**Motorised rotary stage for benches and light machines**

**Who needs it**
- Laboratories, inspection rooms and small machine builders who turn work to set angles under step control.
- We sell through dealers, who also do the service.

**What it must do**
- Carry 20 kg, centred, on a plain 127 mm platter that customers drill for their own fixtures.
- 4 N m rated, 7.5 N m peak, 20 degrees a second.
- One full motor step: 0.03 degrees or finer.
- Hold its angle with the power off.
- No lost motion on reversing, up to 1.5 N m.
- At least 175 degrees between end stops, because loads carry cables. Endless turning with the stops removed.
- Find its own zero after a power cut.
- Turn by hand with the power off. Forcing it must not harm the drive.

**What it must fit**
- Bench: M6 or 1/4-20 screws on a 101.6 mm square, reached from above with the stage complete.
- Motor: NEMA 23, two-phase, 1.8 degrees (47.14 mm hole square, 38.1 mm pilot, 6.35 mm shaft 20.6 mm long).
- Customer's separate 24 V driver, 1.5 A a winding. Lead of 750 mm or more, with a plug.
- Work face no more than 50 mm above the bench.
- Within 300 x 165 x 65 mm, including anything that sweeps round, without the lead.
- 3.5 kg at most.

**Use and service**
- Dry, indoor, some dust.
- With the stage on its bench, a dealer can take up wear, renew grease and change the motor with hand tools.

**Making it**
- 200 a year, middle-priced. Cost matters, but after holding an angle.
- We are a small machining shop. We cannot cut gear teeth, and nothing may be ground to fit at assembly.

## Design

**A 56 mm motor beside a 50 mm work face**

A 1.8 degree motor needs at least 60 to 1 to give 0.03 degrees a step. Direct drive is out anyway: a frame 23 motor of this length holds about 0.5 N m, and I need 4. A toothed belt at 60 to 1 takes two stages, and the load can drive it backwards when the power goes. A single-start worm gives the ratio in one stage and holds by friction. I take 72 teeth: 1.8 / 72 = 0.025 degrees a step, and 20 degrees a second is 240 rpm at the motor.

The motor cannot stand upright under the platter, because its 50.8 mm length alone is more than the 50 mm allowed. So it lies beside the base, in line with the worm. Its 56.4 mm flange needs the axis at least 28.2 mm up; I put it at 28.6. The motor block then reaches 57.2 mm while the work face is at 44.5. Raising the platter over the block would break the 50 mm limit, so work overhanging the block needs a riser of about 13 mm. Whether that will do is still to be asked of the buyer, and a guard against trapping a hand between such work and the block has to be worked out.

With module 0.8 the wheel's pitch diameter is 57.6 mm and the worm's 12.2, so the axes are 34.9 mm apart and the block finishes flush with the back of the 127 mm base. Ninety teeth would be finer, but would move the worm out to 42.1 mm. The back corners of its carrier would then lie 60.6 mm from the centre, and the base's pocket has a radius of 57.5.

**Torque through the worm**

The lead angle is 3.75 degrees. With greased friction of 0.1 the efficiency is about 0.38, so the motor must give 4 / 72 / 0.38 = 0.15 N m rated and 7.5 / 72 / 0.38 = 0.27 N m peak, and perhaps 0.01 more for drag in the bearings. I expect 0.4 N m from the motor at 240 rpm, with each whole winding chopped to 1.4 A. At a friction of 0.16 the peak would ask 0.39 N m, too close to count on until the motor is measured. The same low angle locks the pair at rest while friction stays above about 0.06.

The wheel is bronze and throated, so that each tooth touches along a line; the worm is hardened and ground. We cannot cut either, so they come as a matched set. At the peak the worm is pushed along its axis with 7.5 / 0.0288 = 260 N. If the motor stalls on a stop at 0.5 N m, that becomes about 475 N. The two 6 x 17 x 6 angular contact bearings each take about 1970 N that way at rest.

**Taking out the lost motion**

The set is cut with 0.04 mm of backlash. On fixed centres that is 0.04 / 28.8 rad, or 0.08 degrees: three full steps. A split, sprung wheel would close it, but would leave half the 7 mm face to carry each direction. I move the worm instead. Its carrier, milled from 7075, has a head on two leaves 0.8 mm thick, which bend toward the wheel and are stiff along the worm. A spring in the back wall pushes the head with about 29 N, of which bending the leaves takes about 4. At 2 N m the teeth push it back with 2 / 0.0288 x tan 20 = 25 N, so the mesh stays closed to about there when new. Once the worm has moved in by 0.15 mm in all, the stiffer pull of the leaves brings that down to about 1.4 N m, so the dealer must turn the spring plug in earlier. Beyond that the head backs 0.03 mm onto a set screw, and about 0.04 degrees of play returns. Screw, spring plug and grease port all open on the back face, so a dealer reaches them with the stage bolted down.

The motor block never moves. Two dowels put it on the worm's axis, and a helical coupling good for 0.25 mm of offset takes up the rest.

**Spindle and platter**

Two deep groove bearings would need a spacer and a preload set by feel. I use a matched pair of 25 x 37 x 7 angular contact bearings, back to back, whose rings are ground to give 150 N once a nut closes them. They sit in one bore, so they line up. Their load lines meet the axis about 21 mm apart, which suits a centred load; this is no stage for long overhangs. A shim picked from 0.4 to 1.1 mm sets the wheel's throat level with the worm, so nothing is ground to fit.

The platter is 8.5 mm thick, but a relief that clears the carrier leaves 4.9 mm between radii of 29 and 52 mm. Customers must drill blind, and mind this thin ring. A skirt runs in the pocket with 0.3 mm of gap, keeping grease in and most dust out without seal drag.

**Stops, zero and the hand**

Dogs out in the rim would close on the motor block unguarded, with about 110 N at peak torque and more at a stall. I can't leave that to the user, so the stops are under the platter, where the skirt keeps fingers out. One M4 screw with an acetal sleeve hangs into the pocket at a radius of 45 mm, and meets two 8 mm square posts, left standing when the pocket is milled. They stand on either side of the worm carrier and leave 210 degrees of travel. For endless turning the platter comes off and the dog is unscrewed from below.

A stall presses the sleeve with 13.7 / 0.045 = 304 N, 5.9 mm from its seat, which bends the screw's core to about 590 MPa; class 12.9 yields near 1080 and takes that steady push. The blow of rotor, knob and load arriving at speed comes on top, and has yet to be calculated. The platter is too thin there for a blind thread, so the dog's hole comes out in the work face. An M4 x 4 set screw, to be packed with the stage, will close it when the dog is out; it isn't in the model yet. The controller finds zero by running slowly onto one post at reduced current, which needs no switch but works only with the dog in.

The knob on the motor's rear shaft grips through a tolerance ring that slips at 0.3 N m. A hand forcing the knob therefore puts about 0.3 x 72 x 0.38 = 8 N m into the wheel. The solid knob also adds inertia that calms the steps.

**Two hundred a year, from bar, plate and sheet**

At this volume I want no moulds or castings. Base and block are milled from 6061, the base from five sides and the block from three; platter, bottom cover and knob are turned from it. Spindle and worm shaft are 42CrMo4, turned and then ground on their seats. Nut, bearing plug and drive shaft are free-cutting steel. Retainer, shim and side plate are laser cut. The carrier's bearing seats are bored in one pass, and its leaves are thinned last, while the head no longer has to resist a heavy cut.

Six motor leads are spliced to one 6.5 mm cable with a seven-pin plug; the centre taps stay open. No cable crosses the turning joint.

**Getting the worm in**

Shim, bearings and retainer go in from above, then the spindle with its wheel; nut and cover close it from below. The worm is built into its carrier at the bench. Its crest overlaps the wheel's rim, so the carrier comes down 2.1 mm further back and slides forward until its foot meets the wall of its bed. A one-piece shaft could not be lowered past the pocket's wall, so the worm shaft ends at 38 mm and a drive shaft is pushed in through the wall to meet it. Block, coupling, motor and knob follow, then the platter with its dog already in it. The coupling's clamp screws are reached through the block's back, so the motor comes off on the bench. The carrier's own screws are underneath, so changing a worm means lifting the stage.

**Against the brief**

- Platter 127 mm, plain: met, apart from its own four screws and two dowel holes near the middle, and the dog's M4 hole further out.
- 20 kg centred: met by calculation; it is 200 N, and each spindle bearing has a static rating of 3500 N.
- 4 and 7.5 N m at 20 degrees a second: met by calculation; motor torque and mesh friction to be tested.
- Step: met, 0.025 degrees.
- Holding without power: to be tested under vibration, as there is no brake.
- No lost motion to 1.5 N m: closed to about 2 N m by calculation when new, and kept above 1.5 only if the spring plug is turned in as the mesh wears; to be tested.
- Travel: met, 210 degrees clear of the worm carrier, and endless without the dog, though the platter must come off before it can be taken out.
- Own zero: to be tested; there is no encoder to notice a lost step, or a slip of the clutch that is still to come. Missed with the dog out, when nothing marks zero: a home sensor must be added before release.
- Hand turning: met at the knob, whose slip torque is to be tested. Safe forcing is missed: nothing limits a hand that forces the platter itself against the locked worm. Before release a friction clutch must go between wheel and spindle, to slip above the 7.5 N m peak but before the teeth suffer. Room for it, and its slip torque in grease, have still to be worked out, and the model doesn't have it yet.
- Bench screws: met. The counterbores begin 66.6 mm from the centre, outside the 63.5 mm rim.
- NEMA 23 face, 24 V driver, 1.4 A: met. Lead: met, about 0.9 m.
- Work face: met, 44.5 mm.
- Envelope: met. Nothing on the platter sweeps past its rim, and the stage takes 256 x 129 x 57.2 mm.
- Mass: met on an estimate of 2.9 kg.
- Dust: to be tested, as the skirt is only a gap, the block's two key holes stay open, and the side plate covers its hole by just 0.15 mm at the top.
- Service on the bench: met for wear and grease; met for the motor if the spare comes with its lead and with the groove for the knob's screw.
- 200 a year in our shop, no gear cutting, no grinding to fit: met.
- Price: not costed; it needs quotes for the bought parts and a count of our machining hours.

design.py (build123d, millimetres) builds the pieces and their assembly, and ends with product, the parts list, where each made piece names the folder of its shop programs. Its other words: bodies: what moves as one, the first standing still; joins: how the copies of a body hold; joints: a tree, each at 0 in the pose drawn; flexible: thin and springy; stops: copies that meet at the end of a range; couples: gears, screws, belts and cables; springs: their two ends; cables: drawn only; order: each copy with the way it comes from, and how far; show: about six seconds of the product at work; carries: the load of its use; yearly: how many are made in a year; spec: the ratings, loads, sizes and flows of such a product; drives: what moves each axis; tools: tool points with their payload. Part 1 of 2:

FILE: design.py
"""Worm-driven rotary stage, 127 mm platter, with a frame 23 stepper motor."""
import math

from build123d import *


PITCH = {2.5: 0.45, 3: 0.5, 4: 0.7, 5: 0.8, 8: 1.25, 18: 1}  # M18 is a fine thread
CLEAR = {2.5: 2.9, 3: 3.4, 4: 4.5, 5: 5.5}
CAP_HEAD = {2.5: (4.5, 2), 3: (5.5, 2.5), 4: (7, 3), 5: (8.5, 4)}  # head and key
SUNK_HEAD = {3: (6.72, 2), 4: (8.96, 2.5)}
SET_KEY = {3: 1.5, 4: 2, 8: 4}
DRILL_POINT = 140
LEAD_IN = 0.5
BREAK = 0.3
SLIP = 0.02  # off the shaft, where a pilot enters its bore
DOWEL_D, DOWEL_SEAT, DOWEL_SLIP = 3, 3.02, 3.05  # a dowel is bonded in its seat, and slips into the other piece

# Worm and wheel: a gear maker's matched set of 72 to 1, one start, right hand, 0.025 degrees a full step
MODULE, TEETH, PRESSURE_ANGLE, BACKLASH = 0.8, 72, 20, 0.04  # the backlash on nominal centres, which the mesh spring closes
ROOT_CLEARANCE = 0.3 * MODULE
WORM_PD, WHEEL_PD = 12.2, MODULE * TEETH
WORM_OD, WORM_ROOT = WORM_PD + 2 * MODULE, WORM_PD - 2 * (MODULE + ROOT_CLEARANCE)
WHEEL_OD, WHEEL_W, THROAT_R = 60, 7, WORM_PD / 2 - MODULE
LEAD, FLANK_SLOPE = math.pi * MODULE, math.tan(math.radians(PRESSURE_ANGLE))
GROOVE_FLOOR = LEAD / 2 - (WORM_PD - WORM_ROOT) * FLANK_SLOPE
WORM_L, THREAD_L, WORM_HUB_D = 30, 22, 10

# Motor block
BLOCK, BLOCK_L = 57.2, 35
WORM_Y, WORM_Z = (WORM_PD + WHEEL_PD) / 2, BLOCK / 2
BENCH_GAP = 0.4  # off the block's underside, so that only the base bears on the bench
CAVITY_D, END_WALL, SHAFT_HOLE = 28, 2.5, 9
BLOCK_SCREWS = [(-23, -8.6), (23, -8.6), (-8, -22.6), (8, -22.6)]  # from the worm's axis
BLOCK_DOWELS = [(-9, -15.6), (9, -15.6)]
BLOCK_GRIP, BLOCK_CBORE, BLOCK_DOWEL_L, BLOCK_TAP = 12, 8, 12, 11
BLOCK_DOWEL_DEPTH = BLOCK_DOWEL_L / 2 + 0.5
KEY_HOLE = 5  # for the coupling's clamp screws

# Base: the bench holes take 1/4-20 or M6 cap screws on a 4 inch square
BASE, BASE_H = 127, 35
MOUNT_SQUARE, MOUNT_D, MOUNT_CBORE = 101.6, 6.8, 10.5
MOUNT_DEPTH = 10
POCKET_D, FLOOR_Z, BOSS_D, WALL_HOLE = 115, 15, 53, 10.5
LIP_D, LIP_Z = 34.5, 7.5
RING_PCD, RING_TAP = 45, 7  # screws of retainer and bottom cover
COVER_D, COVER_T, COVER_SUNK, COVER_FLOOR, COVER_RECESS_D = 54, 3, 0.3, 1, 54.4
PLATE_L, PLATE_H, PLATE_T, PLATE_Z, PLATE_CORNER = 126, 30, 0.8, 19, 1
PLATE_SCREWS, PLATE_TAP = 80, 6.5  # the spacing of the side plate's screws and the depth of their threads

# Main bearings: a matched pair of 71805, back to back. Their rings are ground to give the preload once the nut has closed them
MAIN_ID, MAIN_OD, MAIN_W, MAIN_INNER, MAIN_OUTER = 25, 37, 7, 29, 33.2
RING_GAP, SEAL_SUNK = 0.2, 0.4
# The shim on the lip is picked from 0.4 to 1.1, in steps of 0.05: it makes up the pair's width tolerance, and sets the wheel's throat level with the worm
SHIM_D, SHIM_T = MAIN_OD - 0.4, 0.5
LOWER_Z = LIP_Z + SHIM_T
UPPER_Z = LOWER_Z + MAIN_W
PAIR_TOP = UPPER_Z + MAIN_W
RETAINER_T, RETAINER_NIP = 2.5, 0.2  # the outer rings stand proud of the boss, so that the retainer clamps them
BOSS_Z = PAIR_TOP - RETAINER_NIP
NUT_D, NUT_T, NUT_PITCH, NUT_LAND, NUT_LAND_D = 33, 6, 1, 0.4, 28.5
NUT_PIN_D, NUT_PIN_PCD, NUT_PIN_DEPTH = 2, 29, 2.5

# Spindle, from the flange's top face down
HUB_D, FLANGE_D, FLANGE_T = 28, 53, 5
SEAT_Z = WORM_Z + WHEEL_W / 2 + FLANGE_T
SPIGOT_D, SPIGOT_H = 16, 2
SHOULDER = PAIR_TOP - SEAT_Z
RELIEF_W, THREAD_RELIEF_D, GRIND_RELIEF = 1.5, 23.5, 0.3
JOURNAL_LEAD = (MAIN_ID - THREAD_RELIEF_D) / 2
SPINDLE_END = LOWER_Z - NUT_T - SEAT_Z
THREAD_END = LOWER_Z - SEAT_Z - 1
WHEEL_PCD, WHEEL_SCREW_SUNK = 42, 0.1

# Platter
PLATTER_D, PLATTER_T, PLATTER_Z, RIM_R = 127, 8.5, 36, 1
TOP_Z = PLATTER_Z + PLATTER_T
PLATTER_PCD, PLATTER_CBORE, PLATTER_CBORE_DEPTH = 36.5, 9, 5.2
PIN_R, PIN_ANGLE, PIN_L, PIN_SUNK = 23.5, 70, 16, 1
RELIEF_OD, RELIEF_ID, RELIEF_DEPTH = 104, 58, 3.6  # clears the worm's carrier
SKIRT_OD, SKIRT_ID, SKIRT_H = POCKET_D - 0.6, 111, 2.8  # runs in the pocket as a gap seal, grease in and dust out
SOCKET_DEPTH = SEAT_Z - PLATTER_Z + SPIGOT_H + 0.5

# Stop dog: it hangs from the platter's relief into the pocket, between two square posts of the base
DOG_R, DOG_ANGLE, DOG_Z = 45, 205, PLATTER_Z + RELIEF_DEPTH
SLEEVE_D, SLEEVE_L, BEAD_D, BEAD_L, SLEEVE_BORE = 8.6, 7.5, 9.4, 3.2, 4.2
BEAD_RAMP = (BEAD_D - SLEEVE_D) / 2
TRAVEL = (-40, 170)
POST = 8

# Worm bearings: two 706 of 25 degrees, face to face, which the bearing plug preloads to 100 N
SMALL_ID, SMALL_OD, SMALL_W, SMALL_INNER, SMALL_OUTER = 6, 17, 6, 9.2, 14
SPAN = 38  # between the inner rings lie the worm and the shaft's collar
STACK = SPAN / 2 + SMALL_W
BEARING_PLUG_D, BEARING_PLUG_L, BEARING_PLUG_TAP, BEARING_PLUG_NOSE, BEARING_PLUG_PCD = 18, 5, 5.5, 16.6, 7
BEARING_PLUG_NOSE_L = 0.8  # a plain nose reaches the outer ring while the plug's thread is still clear of the tap's run-out

# Worm shaft, and the drive shaft that carries it on through the wall to the coupling
WORM_START, WORM_END = -SPAN / 2, WORM_L - SPAN / 2
COLLAR_D, TAIL_D, TAIL_FROM, TAIL_L = 9, 5, STACK + 1, 12
SHAFT_RELIEF_W, SHAFT_RELIEF, CENTRE_D = 1, 0.2, 2.5
FLAT_L, FLAT_DEPTH, SET_SCREW_L = 6, 0.5, 3
WORM_SCREW_X, DRIVE_SCREW_X = (WORM_START - THREAD_L / 2) / 2, 33.5
FLATS = ((WORM_SCREW_X, SMALL_ID / 2 - FLAT_DEPTH), (DRIVE_SCREW_X, TAIL_D / 2 - FLAT_DEPTH))
SOCKET_D, SOCKET_L, SOCKET_BORE_L, SHAFT_D, SHAFT_END, STUB_L = 10, 13, TAIL_L + 0.5, 8, 74, 10

# Worm carrier, from the middle of the worm: its head stands on two thin leaves, which give toward the wheel and no other way
CARRIER_L, HEAD, HEAD_BEVEL, HEAD_MOUTH = 60, 21, 6, -3.5
LEAF_T, LEAF_R, LEAF_CORNER = 0.8, 1, 2.5
FOOT_T, FOOT_FRONT, FOOT_BACK, FOOT_LEAD, FOOT_Z = 5, -7, 4, 1, 7.5
FOOT_UNDER = FOOT_Z - WORM_Z
FOOT_TOP = FOOT_UNDER + FOOT_T
LEAF_H = -HEAD / 2 - FOOT_TOP
WINDOW_H = LEAF_H - 0.4  # the cutter passes clear of head and foot
LOCK_X, LOCK_Y, LOCK_CBORE, LOCK_CBORE_DEPTH = 14, -1.5, 8, 4.5
# The carrier comes down behind the wheel's rim, and slides in until its foot meets the front wall of its bed
WAY_IN = 2.1
BED_L, BED_W, BED_RELIEF = CARRIER_L + 0.1, FOOT_BACK - FOOT_FRONT + WAY_IN + 0.4, 8.4
BED_Y = WORM_Y + FOOT_FRONT + BED_W / 2
# In the back wall: the mesh spring, of 30 N, closes the mesh up to 2 N m and follows wear; above that the backlash screw holds the head
SPRING_X, SPRING_D, SPRING_WIRE, SPRING_COILS, SPRING_FREE = -12, 6, 0.9, 7, 17
SPRING_SEAT_D, SPRING_SEAT_DEPTH, SPRING_PLUG_D, SPRING_PLUG_L = 6.5, 0.8, 8, 6
SPRING_Y = WORM_Y + HEAD / 2 - SPRING_SEAT_DEPTH
SPRING_L = BASE / 2 - SPRING_PLUG_L - SPRING_Y
BACKLASH_SCREW_L, BACKLASH_GAP = 20, 0.03
# The mesh runs in lithium EP grease, NLGI 2, which a needle renews through the port behind the grease plug
GREASE_X, GREASE_HOLE = 7, 4
BACK_HOLES = ((0, 4), (SPRING_X, SPRING_PLUG_D), (GREASE_X, 3))  # place and thread
BACK_TAP = 9

# Helical beam coupling
COUPLING_D, COUPLING_L, COUPLING_X, CLAMP_L, CLAMP_OFFSET, SLIT = 19, 22, 67, 5.6, 6.1, 0.6
CLAMP_SEAT, BEAM_PITCH, BEAM_TURNS = 2, 2, 4
CLAMPS = (CLAMP_L / 2, COUPLING_L - CLAMP_L / 2)
KEY_HOLES = [(BLOCK / 2, CLAMP_OFFSET, COUPLING_X - BASE / 2 + z) for z in CLAMPS]

# Motor: its face is NEMA 23
NEMA_SQUARE, NEMA_PILOT, NEMA_PILOT_H, NEMA_SHAFT, NEMA_SHAFT_L = 47.14, 38.1, 1.6, 6.35, 20.6
PILOT_BORE, PILOT_DEPTH, MOTOR_TAP = NEMA_PILOT + 0.05, 2.5, 12.5
MOTOR_X, STUB_D = BASE / 2 + BLOCK_L, NEMA_SHAFT - 0.01
MOTOR_D, MOTOR_L, MOTOR_FLANGE, MOTOR_FLANGE_T, MOTOR_CORNER = 56, 50.8, 56.4, 4.8, 3
REAR_SEAT_D, REAR_SEAT_DEPTH = 28.5, 1.5
EXIT_X, EXIT_D, GROMMET_D, GROMMET_BORE = 43, 7.5, 9.5, 5
REAR_SHAFT_L, CAN_T, BELL_T, MOTOR_BEARING_D, MOTOR_BEARING_W = 19, 2, 5, 22, 6
STACK_FROM, STACK_L, ROTOR_D, AIR_GAP, MAGNET_D, MAGNET_L = 13, 22, 28, 0.15, 22, 2
POLES, POLE_W, SHOE_W, SHOE_R, YOKE_R, ROTOR_TEETH, TOOTH, COIL_T = 8, 4.5, 8.6, 16, 22.5, 50, 0.8, 3.6
MOTOR_BEARINGS = (0, MOTOR_L - REAR_SEAT_DEPTH - MOTOR_BEARING_W)

# Knob
KNOB_D, KNOB_L, KNOB_X, KNOB_HUB_D, KNOB_HUB_L = 47.6, 33, 156.5, 16, 6.5
KNOB_BORE_L = 18.1  # its end stops on the shaft's chamfer
# The knob slips on a tolerance ring at 0.3 N m: twice what the rated load asks, and less than the motor gives
SLIP_RING_D, SLIP_RING_W, SLIP_SEAT_FROM, SLIP_SEAT_L, STRIP_T, WAVES, WAVE_BITE, BACK_BITE = 7.35, 6.35, 0.5, 6.5, 0.15, 10, 0.1, 0.02
# The dog point of the knob's screw runs in a groove of the motor's shaft, and keeps the knob on
KEEP_AT, KEEP_L, KEEP_POINT_D, KEEP_POINT_L, KEEP_GROOVE_D, KEEP_GROOVE_W, KEEP_PLAY = -KNOB_HUB_L / 2, 5, 2, 0.75, 5.2, 2.2, 0.1

# Cable and plug; a row is a point on the cable's centre line and the sleeve's diameter there
CABLE_D = 6.5
LEAD_D, LEAD_CIRCLE, LEAD_COLOURS = 1, 2.2, ("red", "black", "orange", "green", "white", "yellow")
PLUG_AT, PLUG_HEADING, PLUG_DIP, PLUG_ROLL = (164.6, -49.6, 10.9), 60, 6, 28
PLUG_D, RING_L, HEX_AF, HOOD_D, HOOD_END, CLAMP_END = 19.5, 12.5, 14.5, 17.5, 18.5, 24.5
CONTACT_D, CONTACT_OUT, CONTACT_PCD = 1, 6.5, 8
STRAP_W, STRAP_T, NOTCH_W, NOTCH_FLOOR, HOOD_FROM = 3.5, 0.6, 4.5, 7.8, RING_L + 1.5
EXIT = (MOTOR_X + EXIT_X, WORM_Y - MOTOR_D / 2, WORM_Z)
SPLICE = 5  # the row at which the cable's jacket begins
SPLICE_ROWS = [(EXIT[0], EXIT[1] + CAN_T, WORM_Z, 5.4), (EXIT[0], EXIT[1] - 0.8, WORM_Z, 5.4), (143.3, 1.5, 28.6, 5.6), (148, -1.2, 28.5, 6.2),
               (154, -2.3, 28, 7.6), (165, -2, 26.8, 9.4), (181, 1.5, 24.8, 9.8), (196.5, 6.5, 23, 9.8), (212, 11.5, 21, 8.6), (228, 16, 19, 8)]
CABLE_RUN = [(243, 22, 17), (258, 31, 15.5), (271, 42, 14), (285, 56, 13), (305, 81, 10), (321, 104, 7), (323, 125, 4), (308, 135, 4), (288, 131, 4), (266, 124, 4),
             (234, 111, 4), (217, 94, 5), (203, 70, 7), (194.5, 45, 9.5), (191.5, 16, 11.5), (198.5, -9, 9), (216, -36, 5), (238, -56, 3.5), (263, -63, 3.5),
             (286, -57, 3.5), (311, -36, 3.5), (326, 0, 3.5), (326, 28, 3.5), (314, 50, 3.5), (293, 65, 3.5), (264, 71.5, 3.5), (234, 65, 3.5),
             (211, 49, 3.5), (192.5, 22, 4)]
BOOT_END, BOOT_D = (185, 3, 5.5), 8.6
CLAMP_BORE, CONTACT_SEAT, CONTACT_TAIL, CORE_CIRCLE = 8.2, 6, 9, 4  # the clamp squeezes the sleeve onto the jacket

UP = (Align.CENTER, Align.CENTER, Align.MIN)
DOWN = (Align.CENTER, Align.CENTER, Align.MAX)


# ---------------------------------------------------------------- patterns and hole features
def polar(radius, angle):
    return radius * math.cos(math.radians(angle)), radius * math.sin(math.radians(angle))


def circle_of(pcd, start=0, count=4):
    return [polar(pcd / 2, start + 360 * k / count) for k in range(count)]


def square_of(side):
    return [(sx * side / 2, sy * side / 2) for sx, sy in ((1, 1), (-1, 1), (-1, -1), (1, -1))]


MOUNT_HOLES, MOTOR_HOLES = square_of(MOUNT_SQUARE), square_of(NEMA_SQUARE)
RETAINER_HOLES, COVER_HOLES = circle_of(RING_PCD, 45), circle_of(RING_PCD)
PLATTER_HOLES, WHEEL_HOLES = circle_of(PLATTER_PCD), circle_of(WHEEL_PCD, 45)
PIN_HOLES = [polar(PIN_R, PIN_ANGLE), polar(PIN_R, -PIN_ANGLE)]
NUT_PIN_HOLES = circle_of(NUT_PIN_PCD, count=2)
LOCK_HOLES = [(-LOCK_X, -WORM_Y - LOCK_Y), (LOCK_X, -WORM_Y - LOCK_Y)]  # seen from below
FOOT_HOLES = [(-LOCK_X, -LOCK_Y), (LOCK_X, -LOCK_Y)]
PLATE_HOLES = [(-PLATE_SCREWS / 2, 0), (PLATE_SCREWS / 2, 0)]
BEARING_PLUG_HOLES = circle_of(BEARING_PLUG_PCD, count=2)
DOG_HOLE = polar(DOG_R, DOG_ANGLE)

# Sketch planes on the base's faces, with their normals pointing out
RIGHT_FACE = Plane((BASE / 2, WORM_Y, WORM_Z), x_dir=(0, 1, 0), z_dir=(1, 0, 0))
LEFT_FACE = Plane((-BASE / 2, 0, PLATE_Z), x_dir=(0, -1, 0), z_dir=(-1, 0, 0))
BACK_FACE = Plane((0, BASE / 2, WORM_Z), x_dir=(1, 0, 0), z_dir=(0, 1, 0))


def level(z):
    return Plane.XY.offset(z)


def from_below(z):
    return Plane((0, 0, z), x_dir=(1, 0, 0), z_dir=(0, 0, -1))


def radial(radius, angle, z):
    return Plane((*polar(radius, angle), z), x_dir=(0, 0, 1), z_dir=(*polar(1, angle), 0))


def point_length(d):
    return d / 2 / math.tan(math.radians(DRILL_POINT / 2))


def core_depth(size, depth):
    return depth + 3 * PITCH[size]


def reaming_drill(d):
    """The stock drill about 0.2 under a reamer."""
    return round((d - 0.2) * 20) / 20


def bore(d, depth):
    Cylinder(d / 2, depth, align=DOWN, mode=Mode.SUBTRACT)


def drill(d, depth):
    bore(d, depth)
    with Locations((0, 0, -depth)):
        Cone(0, d / 2, point_length(d), align=DOWN, mode=Mode.SUBTRACT)


def countersink(d):
    Cone(0, d / 2, d / 2, align=DOWN, mode=Mode.SUBTRACT)


def tap(size, depth):
    bore(size, depth)
    drill(size - PITCH[size], core_depth(size, depth))


def ream(d, depth):
    bore(d, depth)
    drill(reaming_drill(d), depth + 1)
    countersink(d + 2 * BREAK)


def hex_socket(key, depth):
    with BuildSketch() as hexagon:
        RegularPolygon(key / 2, 6, major_radius=False)
    return Solid.extrude(hexagon.face(), (0, 0, -depth))


def half_section(*points):
    """The (radius, z) outline of a turned piece, to be revolved about Z."""
    with BuildSketch(Plane.XZ) as section:
        Polygon(*points, align=None)
    return section.sketch


def ring(inside, outside, width):
    with BuildPart() as p:
        Cylinder(outside / 2, width, align=UP)
        Hole(inside / 2)
    return p.part


# ---------------------------------------------------------------- housing
def make_base():
    with BuildPart() as p:
        Box(BASE, BASE, BASE_H, align=UP)
        with Locations(level(BASE_H)):
            bore(POCKET_D, BASE_H - FLOOR_Z)
            with Locations(*MOUNT_HOLES):
                bore(MOUNT_D, BASE_H)
                bore(MOUNT_CBORE, MOUNT_DEPTH)
        # Stops: two posts left standing in the pocket, whose faces meet the dog's sleeve squarely
        for end, way in zip(TRAVEL, (-1, 1)):
            with Locations(level(FLOOR_Z)), PolarLocations(DOG_R, 1, start_angle=DOG_ANGLE + end), Locations((0, way * (BEAD_D + POST) / 2)):
                Box(POST, POST, BASE_H - FLOOR_Z, align=UP)
        # Bearing boss: one bore for both main bearings, on a lip
        with Locations(level(FLOOR_Z)):
            Cylinder(BOSS_D / 2, BOSS_Z - FLOOR_Z, align=UP)
        with Locations(level(BOSS_Z)):
            bore(MAIN_OD, BOSS_Z - LIP_Z)
            bore(LIP_D, BOSS_Z)
            Cone(MAIN_OD / 2, MAIN_OD / 2 + LEAD_IN, LEAD_IN, align=DOWN, mode=Mode.SUBTRACT)
            with Locations(*RETAINER_HOLES):
                tap(3, RING_TAP)
        # Bed and screws of the worm carrier, and the threads behind it
        with BuildSketch(level(FLOOR_Z)):
            with Locations((0, BED_Y)):
                Rectangle(BED_L, BED_W)
                with GridLocations(BED_L - BED_RELIEF, BED_W, 2, 2):
                    Circle(BED_RELIEF / 2)
        extrude(amount=FOOT_Z - FLOOR_Z, mode=Mode.SUBTRACT)
        with Locations(from_below(0)), Locations(*LOCK_HOLES):
            bore(CLEAR[4], FOOT_Z)
            bore(LOCK_CBORE, LOCK_CBORE_DEPTH)
        for x, size in BACK_HOLES:
            with Locations(BACK_FACE), Locations((x, 0)):
                bore(size, BACK_TAP)
        # Recess of the bottom cover
        with Locations(from_below(0)):
            bore(COVER_RECESS_D, COVER_SUNK + COVER_T)
        with Locations(from_below(COVER_SUNK + COVER_T)), Locations(*COVER_HOLES):
            tap(3, RING_TAP)
        # The drive shaft's way in, a key's way to the bearing plug, and the fixings of block and side plate
        with Locations(RIGHT_FACE):
            bore(WALL_HOLE, BASE)
            with Locations(*BLOCK_SCREWS):
                tap(4, BLOCK_TAP)
            with Locations(*BLOCK_DOWELS):
                ream(DOWEL_SEAT, BLOCK_DOWEL_L / 2)
        with Locations(LEFT_FACE), Locations(*PLATE_HOLES):
            tap(3, PLATE_TAP)
    return p.part


def make_bottom_cover():
    with BuildPart() as p:
        Cylinder(COVER_D / 2, COVER_T, align=UP)
        chamfer(p.edges().filter_by(GeomType.CIRCLE), BREAK)
        with Locations(level(COVER_T)):
            bore(LIP_D, COVER_T - COVER_FLOOR)
        with Locations(from_below(0)), Locations(*COVER_HOLES):
            bore(CLEAR[3], COVER_T)
            countersink(SUNK_HEAD[3][0])
    return p.part


def make_side_plate():
    with BuildPart() as p:
        with BuildSketch():
            RectangleRounded(PLATE_L, PLATE_H, PLATE_CORNER)
            with Locations(*PLATE_HOLES):
                Circle(CLEAR[3] / 2, mode=Mode.SUBTRACT)
        extrude(amount=PLATE_T)
    return p.part


def make_bearing_shim():
    return ring(LIP_D, SHIM_D, SHIM_T)


def make_bearing_retainer():
    with BuildPart() as p:
        Cylinder(BOSS_D / 2, RETAINER_T, align=UP)
        Hole(LIP_D / 2)
        with Locations(level(RETAINER_T)), Locations(*RETAINER_HOLES):
            bore(CLEAR[3], RETAINER_T)
            countersink(SUNK_HEAD[3][0])
    return p.part


def make_motor_block():
    """Z runs along the worm's axis, from the base's face to the motor's."""
    with BuildPart() as p:
        with Locations((0, BENCH_GAP / 2)):
            Box(BLOCK, BLOCK - BENCH_GAP, BLOCK_L, align=UP)
        with Locations(level(BLOCK_L)):
            bore(PILOT_BORE, PILOT_DEPTH)
            Cone(PILOT_BORE / 2, PILOT_BORE / 2 + BREAK, BREAK, align=DOWN, mode=Mode.SUBTRACT)
            bore(CAVITY_D, BLOCK_L - END_WALL)
            bore(SHAFT_HOLE, BLOCK_L)
            with Locations(*MOTOR_HOLES):
                tap(5, MOTOR_TAP)
            with Locations(*BLOCK_SCREWS):
                bore(CLEAR[4], BLOCK_L)
                bore(BLOCK_CBORE, BLOCK_L - BLOCK_GRIP)
        # The dowels put the motor's pilot on the worm's axis
        with Locations(from_below(0)), Locations(*[(u, -v) for u, v in BLOCK_DOWELS]):
            ream(DOWEL_SLIP, BLOCK_DOWEL_DEPTH)
        with Locations(*[Plane(at, z_dir=(1, 0, 0)) for at in KEY_HOLES]):
            bore(KEY_HOLE, BLOCK / 2 - CLAMP_SEAT)
    return p.part


# ---------------------------------------------------------------- the turning table
def make_platter():
    seat = SEAT_Z - PLATTER_Z
    with BuildPart() as p:
        Cylinder(PLATTER_D / 2, PLATTER_T, align=UP)
        rims = p.edges().filter_by(GeomType.CIRCLE).sort_by(Axis.Z)
        fillet(rims[-1], RIM_R)
        chamfer(p.edges().filter_by(GeomType.CIRCLE).sort_by(Axis.Z)[0], BREAK)
        # Underside: skirt, seat, relief, and socket for the spindle's spigot
        Cylinder(SKIRT_OD / 2, SKIRT_H, align=DOWN)
        chamfer(p.edges().sort_by(Axis.Z)[0], LEAD_IN)
        with Locations(from_below(-SKIRT_H)):
            bore(SKIRT_ID, SKIRT_H + seat)
            bore(SPIGOT_D, SKIRT_H + SOCKET_DEPTH)
        with Locations(from_below(seat)):
            Cone(SPIGOT_D / 2, SPIGOT_D / 2 + BREAK, BREAK, align=DOWN, mode=Mode.SUBTRACT)
        with BuildSketch():
            Circle(RELIEF_OD / 2)
            Circle(RELIEF_ID / 2, mode=Mode.SUBTRACT)
        extrude(amount=RELIEF_DEPTH, mode=Mode.SUBTRACT)
        with Locations(level(PLATTER_T)):
            with Locations(*PLATTER_HOLES):
                bore(CLEAR[5], PLATTER_T)
                bore(PLATTER_CBORE, PLATTER_CBORE_DEPTH)
            with Locations(*PIN_HOLES):
                bore(DOWEL_SLIP, PLATTER_T)
        with Locations(from_below(seat)), Locations(*PIN_HOLES):
            countersink(DOWEL_SLIP + 2 * BREAK)
        with Locations(level(PLATTER_T)), Locations(DOG_HOLE):
            bore(4, PLATTER_T)
    return p.part


def make_dog_sleeve():
    body, bead = SLEEVE_D / 2, BEAD_D / 2
    with BuildPart() as p:
        revolve(half_section((0, 0), (body, 0), (body, SLEEVE_L - BEAD_L), (bead, SLEEVE_L - BEAD_L + BEAD_RAMP),
                             (bead, SLEEVE_L - BEAD_RAMP), (body, SLEEVE_L), (0, SLEEVE_L)), Axis.Z)
        Hole(SLEEVE_BORE / 2)
    return p.part


def make_spindle():
    """The origin is the middle of the flange's top face. The tail is threaded M25 x 1."""
    journal, hub, flange, spigot = MAIN_ID / 2, (HUB_D - SLIP) / 2, FLANGE_D / 2, (SPIGOT_D - SLIP) / 2
    with BuildPart() as p:
        revolve(half_section(
            (0, SPINDLE_END), (THREAD_RELIEF_D / 2, SPINDLE_END), (journal, SPINDLE_END + JOURNAL_LEAD),
            (journal, THREAD_END), (THREAD_RELIEF_D / 2, THREAD_END), (THREAD_RELIEF_D / 2, THREAD_END + RELIEF_W), (journal, THREAD_END + RELIEF_W + JOURNAL_LEAD),
            (journal, SHOULDER - RELIEF_W), (journal - GRIND_RELIEF, SHOULDER - RELIEF_W), (journal - GRIND_RELIEF, SHOULDER),
            (hub - BREAK, SHOULDER), (hub, SHOULDER + BREAK),
            (hub, -FLANGE_T - RELIEF_W), (hub - GRIND_RELIEF, -FLANGE_T - RELIEF_W), (hub - GRIND_RELIEF, -FLANGE_T),
            (flange - BREAK, -FLANGE_T), (flange, BREAK - FLANGE_T), (flange, -BREAK), (flange - BREAK, 0),
            (spigot, 0), (spigot, SPIGOT_H - BREAK), (spigot - BREAK, SPIGOT_H), (0, SPIGOT_H)), Axis.Z)
        with Locations(*PLATTER_HOLES):
            bore(5, FLANGE_T)
        with Locations(*WHEEL_HOLES):
            bore(CLEAR[4], FLANGE_T)
            countersink(SUNK_HEAD[4][0] + 2 * WHEEL_SCREW_SUNK)
        with Locations(*PIN_HOLES):
            bore(DOWEL_SEAT, FLANGE_T)
            countersink(DOWEL_SEAT + 2 * BREAK)
    return p.part


def make_preload_nut():  # M25 x 1, set with a pin spanner and thread locker
    with BuildPart() as p:
        Cylinder(NUT_D / 2, NUT_T - NUT_LAND, align=UP)
        chamfer(p.edges().filter_by(GeomType.CIRCLE), BREAK)
        Cylinder(NUT_LAND_D / 2, NUT_T, align=UP)
        Hole(MAIN_ID / 2)
        with Locations(from_below(0)), Locations(*NUT_PIN_HOLES):
            drill(NUT_PIN_D, NUT_PIN_DEPTH)
    return p.part


# ---------------------------------------------------------------- the worm drive
def make_worm_carrier():
    """The origin is the middle of the worm; the wheel lies toward -Y."""
    leaf_z = FOOT_TOP + LEAF_H / 2
    with BuildPart() as p:
        with BuildSketch(Plane.YZ) as section:
            head = Rectangle(HEAD, HEAD)
            chamfer(head.vertices().group_by(Axis.Y)[-1], HEAD_BEVEL)
            with Locations((0, leaf_z)):
                Rectangle(LEAF_T, LEAF_H)
            with Locations((FOOT_FRONT, FOOT_UNDER)):
                Rectangle(FOOT_BACK - FOOT_FRONT, FOOT_T, align=Align.MIN)
            fillet(section.vertices().filter_by_position(Axis.X, -LEAF_T, LEAF_T), LEAF_R)
        extrude(amount=CARRIER_L / 2, both=True)
        chamfer(p.edges().filter_by(Axis.Y).group_by(Axis.Z)[0], FOOT_LEAD)
        # A window parts the leaves
        with BuildSketch(Plane.XZ):
            with Locations((0, leaf_z)):
                RectangleRounded(SPAN, WINDOW_H, LEAF_CORNER)
        extrude(amount=HEAD, both=True, mode=Mode.SUBTRACT)
        # The mouth for the wheel
        with Locations((0, HEAD_MOUTH, 0)):
            Box(SPAN, HEAD, HEAD, align=(Align.CENTER, Align.MAX, Align.CENTER), mode=Mode.SUBTRACT)
        # One bore for both bearings, from the plug's thread to a lip
        with Locations(Plane((-CARRIER_L / 2, 0, 0), z_dir=(-1, 0, 0))):
            bore(SMALL_OUTER, CARRIER_L)
            bore(SMALL_OD, CARRIER_L / 2 + STACK)
            bore(BEARING_PLUG_D, BEARING_PLUG_TAP)
        with Locations(Plane((0, HEAD / 2, 0), x_dir=(1, 0, 0), z_dir=(0, 1, 0))):
            with Locations((SPRING_X, 0)):
                bore(SPRING_SEAT_D, SPRING_SEAT_DEPTH)
            with Locations((GREASE_X, 0)):
                bore(GREASE_HOLE, HEAD / 2)
        with Locations(from_below(FOOT_UNDER)), Locations(*FOOT_HOLES):
            bore(4, FOOT_T + LEAF_R)
    return p.part


def make_bearing_plug():  # M18 x 1, set with a pin key and thread locker
    """Z runs outward from the face that bears on the outer ring."""
    with BuildPart() as p:
        with Locations(level(BEARING_PLUG_NOSE_L)):
            Cylinder(BEARING_PLUG_D / 2, BEARING_PLUG_L - BEARING_PLUG_NOSE_L, align=UP)
        chamfer(p.edges().filter_by(GeomType.CIRCLE), (BEARING_PLUG_D - BEARING_PLUG_NOSE) / 2)
        Cylinder(BEARING_PLUG_NOSE / 2, BEARING_PLUG_NOSE_L, align=UP)
        with Locations(from_below(0)):
            bore(SMALL_OUTER, LEAD_IN)
        with Locations(level(BEARING_PLUG_L)), Locations(*BEARING_PLUG_HOLES):
            drill(NUT_PIN_D, NUT_PIN_DEPTH)
    return p.part


def make_worm_shaft():
    """Z runs toward the motor, from the middle of the worm."""
    journal, collar, tail, end = SMALL_ID / 2, COLLAR_D / 2, (TAIL_D - SLIP / 2) / 2, TAIL_FROM + TAIL_L
    relief = journal - SHAFT_RELIEF
    with BuildPart() as p:
        revolve(half_section(
            (0, -STACK), (journal - BREAK, -STACK), (journal, BREAK - STACK),
            (journal, WORM_END - SHAFT_RELIEF_W), (relief, WORM_END - SHAFT_RELIEF_W), (relief, WORM_END), (collar, WORM_END),
            (collar, SPAN / 2), (relief, SPAN / 2), (relief, SPAN / 2 + SHAFT_RELIEF_W), (journal, SPAN / 2 + SHAFT_RELIEF_W),
            (journal, TAIL_FROM - BREAK), (journal - BREAK, TAIL_FROM), (tail - SHAFT_RELIEF, TAIL_FROM), (tail - SHAFT_RELIEF, TAIL_FROM + SHAFT_RELIEF_W),
            (tail, TAIL_FROM + SHAFT_RELIEF_W), (tail, end - BREAK), (tail - BREAK, end), (0, end)), Axis.Z)
        with Locations(*[(0, height, x) for x, height in FLATS]):
            Box(COLLAR_D, COLLAR_D, FLAT_L, align=(Align.CENTER, Align.MIN, Align.CENTER), mode=Mode.SUBTRACT)
        with Locations(from_below(-STACK), level(end)):
            countersink(CENTRE_D)
    return p.part


def make_drive_shaft():
    """Z runs toward the motor, from the middle of the worm."""
    socket, body, stub, neck = SOCKET_D / 2, SHAFT_D / 2, STUB_D / 2, TAIL_FROM + SOCKET_L
    with BuildPart() as p:
        revolve(half_section(
            (0, TAIL_FROM), (socket - LEAD_IN, TAIL_FROM), (socket, TAIL_FROM + LEAD_IN), (socket, neck), (body, neck + socket - body),
            (body, SHAFT_END - STUB_L - body + stub), (stub, SHAFT_END - STUB_L), (stub, SHAFT_END - BREAK), (stub - BREAK, SHAFT_END), (0, SHAFT_END)), Axis.Z)
        with Locations(from_below(TAIL_FROM)):
            bore(TAIL_D, SOCKET_BORE_L)
            drill(reaming_drill(TAIL_D), SOCKET_BORE_L + 1)
            countersink(TAIL_D + BREAK)
        with Locations(level(SHAFT_END)):
            countersink(CENTRE_D)
        with Locations(radial(socket, 90, DRIVE_SCREW_X)):
            bore(3, socket)
    return p.part


def make_mesh_spring():
    return ring(SPRING_D - 2 * SPRING_WIRE, SPRING_D, SPRING_L)


def make_knob():
    """A solid knob, whose inertia also calms the motor; Z runs away from the motor, from the knob's inner face."""
    with BuildPart() as p:
        Cylinder(KNOB_D / 2, KNOB_L, align=UP)
        chamfer(p.edges().filter_by(GeomType.CIRCLE), BREAK)
        Cylinder(KNOB_HUB_D / 2, KNOB_HUB_L, align=DOWN)
        chamfer(p.edges().sort_by(Axis.Z)[0], BREAK)
        with Locations(from_below(-KNOB_HUB_L)):
            ream(NEMA_SHAFT, KNOB_BORE_L)
        with Locations(level(SLIP_SEAT_FROM)):
            Cylinder(SLIP_RING_D / 2, SLIP_SEAT_L, align=UP, mode=Mode.SUBTRACT)
        with Locations(radial(KNOB_HUB_D / 2, 0, KEEP_AT)):
            bore(3, KNOB_HUB_D / 2)
    return p.part


# ---------------------------------------------------------------- bought: the worm set
def one_turn(section, radius, lead):
    """A groove's section in the XZ plane, swept once round a right-hand helix."""
    return Solid.sweep(section.face(), Wire([Edge.make_helix(lead, lead, radius)]), is_frenet=True)


def make_worm():  # case hardened, with flanks, bore and ends ground
    inside, hub, crest, thread = SMALL_ID / 2, WORM_HUB_D / 2, WORM_OD / 2, THREAD_L / 2
    ramp, depth = crest - hub, (WORM_OD - WORM_ROOT) / 2 + 0.2
    blank = half_section((inside, WORM_START + BREAK), (inside + BREAK, WORM_START), (hub - LEAD_IN, WORM_START), (hub, WORM_START + LEAD_IN),
                         (hub, -thread), (crest, ramp - thread), (crest, WORM_END - ramp), (hub, WORM_END), (inside + BREAK, WORM_END), (inside, WORM_END - BREAK))
    mouth = GROOVE_FLOOR / 2 + depth * FLANK_SLOPE
    groove = one_turn(half_section((WORM_ROOT / 2, -GROOVE_FLOOR / 2), (WORM_ROOT / 2 + depth, -mouth),
                                   (WORM_ROOT / 2 + depth, mouth), (WORM_ROOT / 2, GROOVE_FLOOR / 2)), WORM_PD / 2, LEAD)
    turns = math.ceil(thread / LEAD)
    with BuildPart() as p:
        revolve(blank, Axis.Z)
        for k in range(-turns, turns + 1):
            add(groove.moved(Location((0, 0, (k - 0.5) * LEAD))), mode=Mode.SUBTRACT)
        with Locations(radial(hub, 90, WORM_SCREW_X)):
            bore(3, hub)
    return p.part


def tooth_gap(z):
    """The gap on the X axis, at the height z, that the worm's thread sweeps out as it rolls through the wheel."""
    helix = LEAD / (2 * math.pi)

    def flank(radius, side):
        reach = math.sqrt(radius ** 2 - z ** 2)
        along = side * ((LEAD / 2 + BACKLASH) / 2 - (radius - WORM_PD / 2) * FLANK_SLOPE) + helix * math.asin(z / radius)
        contact = (reach - WORM_PD / 2) / (side * FLANK_SLOPE * reach / radius + helix * z / radius ** 2)
        return Vector(WORM_Y - reach, contact, z).rotate(Axis.Z, math.degrees((along - contact) / (WHEEL_PD / 2)))

    radii = (THROAT_R - 0.1, WORM_PD / 2 - MODULE / 2, WORM_PD / 2, WORM_PD / 2 + MODULE * 3 / 4, WORM_OD / 2 + 2 * ROOT_CLEARANCE)
    left, right = ([flank(radius, side) for radius in radii] for side in (-1, 1))
    return Wire([Edge.make_spline(left, parameters=radii), Edge.make_line(left[-1], right[-1]), Edge.make_spline(right, parameters=radii), Edge.make_line(right[0], left[0])])


def make_worm_wheel():  # throated, so that each tooth touches the worm along a line; it comes with its bore and holes finished
    gap = Solid.make_loft([tooth_gap(k * (WHEEL_W / 2 + 0.1) / 3) for k in range(-3, 4)])
    with BuildPart() as p:
        with BuildSketch(Plane.XZ):
            Rectangle(WHEEL_OD / 2, WHEEL_W, align=(Align.MIN, Align.CENTER))
            with Locations((WORM_Y, 0)):
                Circle(THROAT_R, mode=Mode.SUBTRACT)
        revolve(axis=Axis.Z)
        with Locations(level(WHEEL_W / 2)):
            bore(HUB_D, WHEEL_W)
            Cone(HUB_D / 2, HUB_D / 2 + LEAD_IN, LEAD_IN, align=DOWN, mode=Mode.SUBTRACT)
            with Locations(*WHEEL_HOLES):
                bore(4, WHEEL_W)
            with Locations(*PLATTER_HOLES):
                bore(CLEAR[5], WHEEL_W)
            with Locations(*PIN_HOLES):
                bore(DOWEL_SLIP, WHEEL_W)
                countersink(DOWEL_SLIP + 2 * BREAK)
        with PolarLocations(0, TEETH, start_angle=180 / TEETH):
            add(gap, mode=Mode.SUBTRACT)
    return p.part


# ---------------------------------------------------------------- bought: bearings, coupling, fasteners
def inner_ring(inside, outside, width):
    with BuildPart() as p:
        add(ring(inside, outside, width))
        chamfer(p.edges().filter_by(GeomType.CIRCLE).group_by(SortBy.RADIUS)[0], BREAK)
    return p.part


def outer_ring(inner, land, outside, width):
    """With the balls and both seals"""
    with BuildPart() as p:
        add(ring(inner + 2 * RING_GAP, outside, width))
        chamfer(p.edges().filter_by(GeomType.CIRCLE).group_by(SortBy.RADIUS)[-1], BREAK)
        with Locations(from_below(0), level(width)):
            bore(land, SEAL_SUNK)
    return p.part


def make_main_bearing_inner_ring():
    return inner_ring(MAIN_ID, MAIN_INNER, MAIN_W)


def make_main_bearing_outer_ring():
    return outer_ring(MAIN_INNER, MAIN_OUTER, MAIN_OD, MAIN_W)


def make_worm_bearing_inner_ring():
    return inner_ring(SMALL_ID, SMALL_INNER, SMALL_W)


def make_worm_bearing_outer_ring():
    return outer_ring(SMALL_INNER, SMALL_OUTER, SMALL_OD, SMALL_W)


def make_coupling():
    beam_from = (COUPLING_L - BEAM_TURNS * BEAM_PITCH) / 2
    cut = one_turn(half_section((2.5, -SLIT / 2), (COUPLING_D / 2 + 1, -SLIT / 2), (COUPLING_D / 2 + 1, SLIT / 2), (2.5, SLIT / 2)), COUPLING_D / 2, BEAM_PITCH)
    with BuildPart() as p:
        Cylinder(COUPLING_D / 2, COUPLING_L, align=UP)
        Hole(NEMA_SHAFT / 2)
        chamfer(p.edges().filter_by(GeomType.CIRCLE), BREAK)
        with Locations(level(COUPLING_L / 2)):
            Cylinder(NEMA_SHAFT / 2 + 0.4, COUPLING_L - 2 * CLAMP_L - 2 * SLIT, mode=Mode.SUBTRACT)
        for k in range(BEAM_TURNS):
            add(cut.moved(Location((0, 0, beam_from + k * BEAM_PITCH), 200)), mode=Mode.SUBTRACT)
        for z, inward in zip(CLAMPS, (1, -1)):
            with Locations((0, COUPLING_D / 2, z)):
                Box(SLIT, COUPLING_D, CLAMP_L, mode=Mode.SUBTRACT)
            with Locations((0, COUPLING_D / 2, z + inward * (CLAMP_L + SLIT) / 2)):
                Box(COUPLING_D, COUPLING_D, SLIT, mode=Mode.SUBTRACT)
            with Locations(Plane((CLAMP_SEAT, CLAMP_OFFSET, z), z_dir=(1, 0, 0))):
                Cylinder(CAP_HEAD[2.5][0] / 2 + 0.15, COUPLING_D / 2, align=UP, mode=Mode.SUBTRACT)
                bore(CLEAR[2.5], CLAMP_SEAT)
                bore(2.5, COUPLING_D)
    return p.part


def make_tolerance_ring():  # a split spring strip, whose back is drawn into its groove and its waves into the shaft that flattens them
    wave, back = 0.5, SLIP_RING_D / 2 + BACK_BITE
    with BuildPart() as p:
        with BuildSketch():
            Circle(back)
            Circle(back - STRIP_T, mode=Mode.SUBTRACT)
            with PolarLocations(STUB_D / 2 - WAVE_BITE + wave, WAVES, start_angle=180 / WAVES):
                Circle(wave)
                Circle(wave - STRIP_T, mode=Mode.SUBTRACT)
            Circle(back, mode=Mode.INTERSECT)
            with Locations((back, 0)):
                Rectangle(1, 0.4, mode=Mode.SUBTRACT)
        extrude(amount=SLIP_RING_W)
    return p.part


def shank(size, length):
    tip = 0.6 * PITCH[size]
    return [(0, -length), (size / 2 - tip, -length), (size / 2, tip - length)]


def make_cap_screw(size, length):
    head, key = CAP_HEAD[size]
    with BuildPart() as p:
        revolve(half_section(*shank(size, length), (size / 2, 0), (head / 2, 0), (head / 2, 0.9 * size), (head / 2 - 0.1 * size, size), (0, size)), Axis.Z)
        with Locations(level(size)):
            add(hex_socket(key, 0.55 * size), mode=Mode.SUBTRACT)
    return p.part


def make_sunk_screw(size, length):
    head, key = SUNK_HEAD[size]
    with BuildPart() as p:
        revolve(half_section(*shank(size, length), (size / 2, (size - head) / 2), (head / 2, 0), (0, 0)), Axis.Z)
        add(hex_socket(key, 0.44 * size), mode=Mode.SUBTRACT)
    return p.part


def make_button_screw():
    with BuildPart() as p:
        revolve(half_section(*shank(3, 6), (1.5, 0), (2.85, 0), (2.85, 0.25), (2.6, 0.7), (2, 1.25), (1.3, 1.65), (0, 1.65)), Axis.Z)
        with Locations(level(1.65)):
            add(hex_socket(2, 1), mode=Mode.SUBTRACT)
    return p.part


def make_set_screw(size, length):
    with BuildPart() as p:
        revolve(half_section(*shank(size, length), (size / 2, 0), (0, 0)), Axis.Z)
        add(hex_socket(SET_KEY[size], 0.45 * size), mode=Mode.SUBTRACT)
    return p.part


def make_knob_screw():
    with BuildPart() as p:
        Cylinder(3 / 2, KEEP_L - KEEP_POINT_L, align=DOWN)
        Cylinder(KEEP_POINT_D / 2, KEEP_L, align=DOWN)
        add(hex_socket(SET_KEY[3], 1.5), mode=Mode.SUBTRACT)
    return p.part


def make_dowel(length):
    with BuildPart() as p:
        Cylinder(DOWEL_D / 2, length, align=UP)
        chamfer(p.edges().filter_by(GeomType.CIRCLE), BREAK)
    return p.part


# ---------------------------------------------------------------- bought: the motor, with Z from its mounting face to the rear
def make_motor_case():
    with BuildPart() as p:
        Cylinder(MOTOR_D / 2, MOTOR_L, align=UP)
        chamfer(p.edges().sort_by(Axis.Z)[-1], LEAD_IN)
        with BuildSketch():
            RectangleRounded(MOTOR_FLANGE, MOTOR_FLANGE, MOTOR_CORNER)
            with Locations(*MOTOR_HOLES):
                Circle(2.6, mode=Mode.SUBTRACT)
        extrude(amount=MOTOR_FLANGE_T)
        Cylinder(NEMA_PILOT / 2, NEMA_PILOT_H, align=DOWN)
        bore(NEMA_SHAFT + 3, NEMA_PILOT_H)
        with Locations(level(MOTOR_L)):
            bore(MOTOR_BEARING_D, MOTOR_L)
            bore(REAR_SEAT_D, REAR_SEAT_DEPTH)
        with Locations(level(MOTOR_L - BELL_T)):
            bore(MOTOR_D - 2 * CAN_T, MOTOR_L - BELL_T - MOTOR_BEARING_W)
        with Locations(Plane((-MOTOR_D / 2, 0, EXIT_X), z_dir=(-1, 0, 0))):
            bore(EXIT_D, CAN_T + 1)
    return p.part


def make_motor_stator():  # eight poles of five teeth
    bore_r = ROTOR_D / 2 + AIR_GAP
    with BuildPart() as p:
        with BuildSketch() as shoes:
            with PolarLocations(bore_r, POLES):
                Rectangle(2 * (SHOE_R - bore_r), SHOE_W)
        with BuildSketch():
            Circle(MOTOR_D / 2 - CAN_T)
            RegularPolygon(YOKE_R, POLES, major_radius=False, rotation=180 / POLES, mode=Mode.SUBTRACT)
            with PolarLocations((bore_r + YOKE_R) / 2 + 0.5, POLES):
                Rectangle(YOKE_R - bore_r, POLE_W)
            add(shoes.sketch)
            Circle(bore_r, mode=Mode.SUBTRACT)
            slots = [polar(bore_r, 360 * pole / POLES + (k - 1.5) * 360 / ROTOR_TEETH) for pole in range(POLES) for k in range(4)]
            with Locations(*slots):
                Circle(TOOTH * 0.6, mode=Mode.SUBTRACT)
        extrude(p.pending_faces[-1], amount=STACK_L, dir=(0, 0, 1))
    return p.part


def make_motor_coil():
    with BuildPart() as p:
        with BuildSketch(Plane.YZ.offset(SHOE_R + 0.5)):
            with Locations((0, STACK_L / 2)):
                RectangleRounded(POLE_W + 2 * COIL_T, STACK_L + 2 * COIL_T, COIL_T)
                Rectangle(POLE_W, STACK_L, mode=Mode.SUBTRACT)
        extrude(amount=YOKE_R - SHOE_R - 1)
    return p.part

def make_motor_rotor():  # two cups of fifty teeth, half a pitch apart, on a magnet
    cup = (STACK_L - MAGNET_L) / 2
    with BuildPart() as p:
        with Locations(level(-NEMA_SHAFT_L)):
            Cylinder(STUB_D / 2, NEMA_SHAFT_L + MOTOR_L + REAR_SHAFT_L, align=UP)
        chamfer(p.edges().filter_by(GeomType.CIRCLE), BREAK)
        with BuildSketch(level(KNOB_X + KEEP_AT - MOTOR_X)):
            Circle(NEMA_SHAFT)
            Circle(KEEP_GROOVE_D / 2, mode=Mode.SUBTRACT)
        extrude(amount=KEEP_GROOVE_W / 2, both=True, mode=Mode.SUBTRACT)
        with Locations(level(MOTOR_BEARING_W)):
            Cylinder(5, MOTOR_BEARINGS[1] - MOTOR_BEARING_W, align=UP)
        with Locations(level(STACK_FROM + cup)):
            Cylinder(MAGNET_D / 2, MAGNET_L, align=UP)
        for half, z in enumerate((STACK_FROM, STACK_FROM + cup + MAGNET_L)):
            with BuildSketch(level(z)):
                Circle(ROTOR_D / 2)
                with PolarLocations(ROTOR_D / 2, ROTOR_TEETH, start_angle=half * 180 / ROTOR_TEETH):
                    Circle(TOOTH * 0.6, mode=Mode.SUBTRACT)
            extrude(amount=cup)
    return p.part


def make_motor_bearing():
    with BuildPart() as p:
        Cylinder(MOTOR_BEARING_D / 2, MOTOR_BEARING_W, align=UP)
        Hole(NEMA_SHAFT / 2 + 0.03)
        with BuildSketch(level(0), level(MOTOR_BEARING_W)):
            Circle(MOTOR_BEARING_D / 2 - 2)
            Circle(NEMA_SHAFT / 2 + 2, mode=Mode.SUBTRACT)
        extrude(amount=0.4, both=True, mode=Mode.SUBTRACT)
    return p.part


def make_motor_spring_washer():
    with BuildPart() as p:
        with BuildSketch():
            Circle(REAR_SEAT_D / 2)
            Circle(KNOB_HUB_D / 2 + 1, mode=Mode.SUBTRACT)
            with PolarLocations(REAR_SEAT_D / 2 - 2, 6, start_angle=10):
                SlotOverall(8, 1.4, rotation=60, mode=Mode.SUBTRACT)
        extrude(amount=REAR_SEAT_DEPTH - 0.3)
    return p.part


def make_motor_grommet():
    with BuildPart() as p:
        Cylinder(GROMMET_D / 2, 0.8, align=UP)
        fillet(p.edges().sort_by(Axis.Z)[-1], 0.6)
        Cylinder(EXIT_D / 2, CAN_T + 0.5, align=DOWN)
        Hole(GROMMET_BORE / 2)
    return p.part


# ---------------------------------------------------------------- bought: the plug, with Z from its face to the cable, and the sleeves
PLUG = Plane(PLUG_AT, x_dir=(0, 0, 1), z_dir=(*polar(1, PLUG_HEADING), 0)).location * Rotation(0, -PLUG_DIP, PLUG_ROLL)
CONTACTS = [(0, 0), *circle_of(CONTACT_PCD, count=6)]


def on_plug(z, x=0.0, y=0.0):
    return tuple((PLUG * Location((x, y, z))).position)


def make_plug_body():
    with BuildPart() as p:
        with BuildSketch():
            hexagon = RegularPolygon(HEX_AF / 2, 6, major_radius=False, rotation=30)
            fillet(hexagon.vertices(), 1.5)
        extrude(amount=HOOD_FROM)
        with Locations(level(HOOD_FROM)):
            Cylinder(HOOD_D / 2, HOOD_END - HOOD_FROM, align=UP)
        fillet(p.edges().sort_by(Axis.Z)[-1], 1.5)
        with Locations(level(HOOD_END)):
            with PolarLocations(NOTCH_FLOOR, 2):
                Box(HOOD_D, NOTCH_W, HOOD_END - HOOD_FROM, align=(Align.MIN, Align.CENTER, Align.MAX), mode=Mode.SUBTRACT)
            bore(CABLE_D + 3.5, HOOD_END - CONTACT_SEAT)
            with Locations(*CONTACTS):
                bore(CONTACT_D, HOOD_END)
    return p.part


def make_plug_pin():
    with BuildPart() as p:
        with Locations(level(-CONTACT_OUT)):
            Cylinder(CONTACT_D / 2, CONTACT_OUT + CONTACT_TAIL, align=UP)
        fillet(p.edges().sort_by(Axis.Z)[0], 0.4)
        Cylinder(CONTACT_D, 0.5, align=DOWN)
        with Locations(level(CONTACT_SEAT)):  # the solder cup
            Cylinder(0.8 * CONTACT_D, CONTACT_TAIL - CONTACT_SEAT, align=UP)
    return p.part


def make_plug_lock_ring():
    """The ribbed ring, with the two tabs that it closes over the socket."""
    with BuildPart() as p:
        with BuildSketch(level(2)):
            Circle(PLUG_D / 2)
            with PolarLocations(PLUG_D / 2 + 0.5, 24):
                Circle(0.8, mode=Mode.SUBTRACT)
        extrude(amount=RING_L - 3)
        with Locations(level(0.5)):
            Cylinder(PLUG_D / 2, 1.5, align=UP)
            Cylinder(PLUG_D / 2 - 1, RING_L, align=UP)
        with Locations(level(RING_L + 0.5)):
            Cylinder(PLUG_D / 2 - 0.4, 1, align=UP)
        with Locations(level(RING_L + 0.5)):
            bore(PLUG_D - 2.6, RING_L)
        with BuildSketch(level(RING_L + 0.5)):
            RegularPolygon(HEX_AF / 2, 6, major_radius=False, rotation=30)
        extrude(amount=1, mode=Mode.SUBTRACT)
        with PolarLocations(HEX_AF / 2 + 0.3, 2):
            with Locations((0, 0, -3)):
                Box(0.6, 6.5, RING_L + 3.5, align=UP)
            with Locations((0.5, 0, -3)):
                Box(1.6, 6.5, 0.6, align=UP)
    return p.part


def make_plug_clamp():
    with BuildPart() as p:
        with Locations(level(HOOD_END)):
            Cylinder(BOOT_D / 2 + 1, CLAMP_END - HOOD_END, align=UP)
        with Locations(Plane((0, 0, CLAMP_END - 2.5), x_dir=(0, 0, 1), z_dir=(*polar(1, -PLUG_ROLL), 0))):
            with BuildSketch(mode=Mode.PRIVATE) as ears:
                SlotOverall(BOOT_D + 10, 4.5, rotation=90)
            add(extrude(ears.sketch, amount=1, both=True, mode=Mode.PRIVATE))
            with Locations((0, BOOT_D / 2 + 2.8), (0, -BOOT_D / 2 - 2.8)):
                Cylinder(1.1, 7)
                Cylinder(1.9, 2.6, align=UP)
        # Two straps, which lie in the hood's notches
        with Locations(level(HOOD_END)):
            Box(2 * NOTCH_FLOOR, STRAP_W, STRAP_T, align=UP)
        with Locations(level(HOOD_FROM)), PolarLocations(NOTCH_FLOOR + STRAP_T / 2, 2):
            Box(STRAP_T, STRAP_W, HOOD_END - HOOD_FROM + STRAP_T, align=UP)
        with Locations(level(CLAMP_END)):
            bore(CLAMP_BORE, CLAMP_END - HOOD_END)
    return p.part


def sleeve_along(rows, wall, start, end, step=2):
    """A sleeve lofted through rows of (x, y, z, outside diameter), which leaves its ends in the directions given."""
    points = [Vector(row[:3]) - Vector(rows[0][:3]) for row in rows]
    path = Edge.make_spline(points, tangents=[Vector(start), Vector(end)], scale=False)
    marks = [0, *(path.param_at_point(at) for at in points[1:-1]), 1]
    count = round(path.length / step)
    sections = []
    for t in (k / count for k in range(count + 1)):
        k = max(k for k in range(len(rows) - 1) if marks[k] <= t)
        d = rows[k][3] + (rows[k + 1][3] - rows[k][3]) * (t - marks[k]) / (marks[k + 1] - marks[k])
        sections.append((d / 2, Plane(path @ t, x_dir=(path % t).cross(Vector(0, 0, 1)), z_dir=path % t)))
    with BuildPart() as p:
        add(Solid.make_loft([Wire.make_circle(r, plane) for r, plane in sections]))
        add(Solid.make_loft([Wire.make_circle(r - wall, plane) for r, plane in sections]), mode=Mode.SUBTRACT)
    return p.part


SPLICE_WAY = tuple((Vector(CABLE_RUN[0]) - Vector(SPLICE_ROWS[-2][:3])).normalized())
BOOT_WAY = tuple((Vector(CABLE_RUN[-1]) - Vector(on_plug(CLAMP_END))).normalized())
PLUG_WAY = tuple(Vector(on_plug(1)) - Vector(PLUG_AT))


def make_splice_sleeve():
    return sleeve_along(SPLICE_ROWS, (SPLICE_ROWS[-1][3] - CABLE_D) / 2, (0, -1, 0), SPLICE_WAY)


def make_plug_sleeve():
    rows = [(*on_plug(HOOD_END), BOOT_D), (*on_plug(CLAMP_END), BOOT_D), (*BOOT_END, BOOT_D)]
    return sleeve_along(rows, (BOOT_D - CABLE_D) / 2, PLUG_WAY, BOOT_WAY)


# ---------------------------------------------------------------- assembly
def along_worm(x, u=0.0, v=0.0, way=1):
    """A place on or beside the worm's axis, with Z toward the motor (way 1) or away from it."""
    return Plane((x, WORM_Y + u, WORM_Z + v), x_dir=(0, way, 0), z_dir=(way, 0, 0)).location


def from_back(x, y, z):
    return Plane((x, y, z), z_dir=(0, 1, 0)).location


if __name__ == "__main__":
    main_inner, main_outer = make_main_bearing_inner_ring(), make_main_bearing_outer_ring()
    worm_inner, worm_outer = make_worm_bearing_inner_ring(), make_worm_bearing_outer_ring()
    sunk_m3, sunk_m4, button = make_sunk_screw(3, 8), make_sunk_screw(4, 10), make_button_screw()
    platter_screw, motor_screw, block_screw = make_cap_screw(5, 8), make_cap_screw(5, 16), make_cap_screw(4, 20)
    lock_screw, clamp_screw = make_cap_screw(4, 10), make_cap_screw(2.5, 8)
    long_dowel, short_dowel = make_dowel(PIN_L), make_dowel(BLOCK_DOWEL_L)
    coil, motor_bearing, plug_pin, set_screw = make_motor_coil(), make_motor_bearing(), make_plug_pin(), make_set_screw(3, SET_SCREW_L)
    motor = along_worm(MOTOR_X)
    assembly = Compound(children=[
        Location() * make_base(),  # Base-1
        Location((0, 0, COVER_SUNK)) * make_bottom_cover(),  # Bottom cover-1
        *[from_below(COVER_SUNK).location * Location(at) * sunk_m3 for at in COVER_HOLES],  # Cover screw
        LEFT_FACE.location * make_side_plate(),  # Side plate-1
        *[LEFT_FACE.location * Location((*at, PLATE_T)) * button for at in PLATE_HOLES],  # Plate screw
        Location((0, 0, LIP_Z)) * make_bearing_shim(),  # Bearing shim-1
        *[Location((0, 0, z)) * main_outer for z in (LOWER_Z, UPPER_Z)],  # Main bearing outer ring
        *[Location((0, 0, z)) * main_inner for z in (LOWER_Z, UPPER_Z)],  # Main bearing inner ring
        Location((0, 0, PAIR_TOP)) * make_bearing_retainer(),  # Bearing retainer-1
        *[Location((*at, PAIR_TOP + RETAINER_T)) * sunk_m3 for at in RETAINER_HOLES],  # Retainer screw
        Location((0, 0, SEAT_Z)) * make_spindle(),  # Spindle-1
        Location((0, 0, LOWER_Z - NUT_T)) * make_preload_nut(),  # Preload nut-1
        Location((0, 0, WORM_Z)) * make_worm_wheel(),  # Worm wheel-1
        *[Location((*at, SEAT_Z - WHEEL_SCREW_SUNK)) * sunk_m4 for at in WHEEL_HOLES],  # Wheel screw
        *[Location((*at, TOP_Z - PIN_SUNK - PIN_L)) * long_dowel for at in PIN_HOLES],  # Platter dowel
        Location((0, 0, PLATTER_Z)) * make_platter(),  # Platter-1
        *[Location((*at, TOP_Z - PLATTER_CBORE_DEPTH)) * platter_screw for at in PLATTER_HOLES],  # Platter screw
        Location((*DOG_HOLE, DOG_Z), (180, 0, 0)) * make_dog_sleeve(),  # Dog sleeve-1
        Location((*DOG_HOLE, DOG_Z - SLEEVE_L), (180, 0, 0)) * make_cap_screw(4, 12),  # Dog screw-1
        Location((0, WORM_Y, WORM_Z)) * make_worm_carrier(),  # Worm carrier-1
        *[from_below(LOCK_CBORE_DEPTH).location * Location(at) * lock_screw for at in LOCK_HOLES],  # Carrier screw
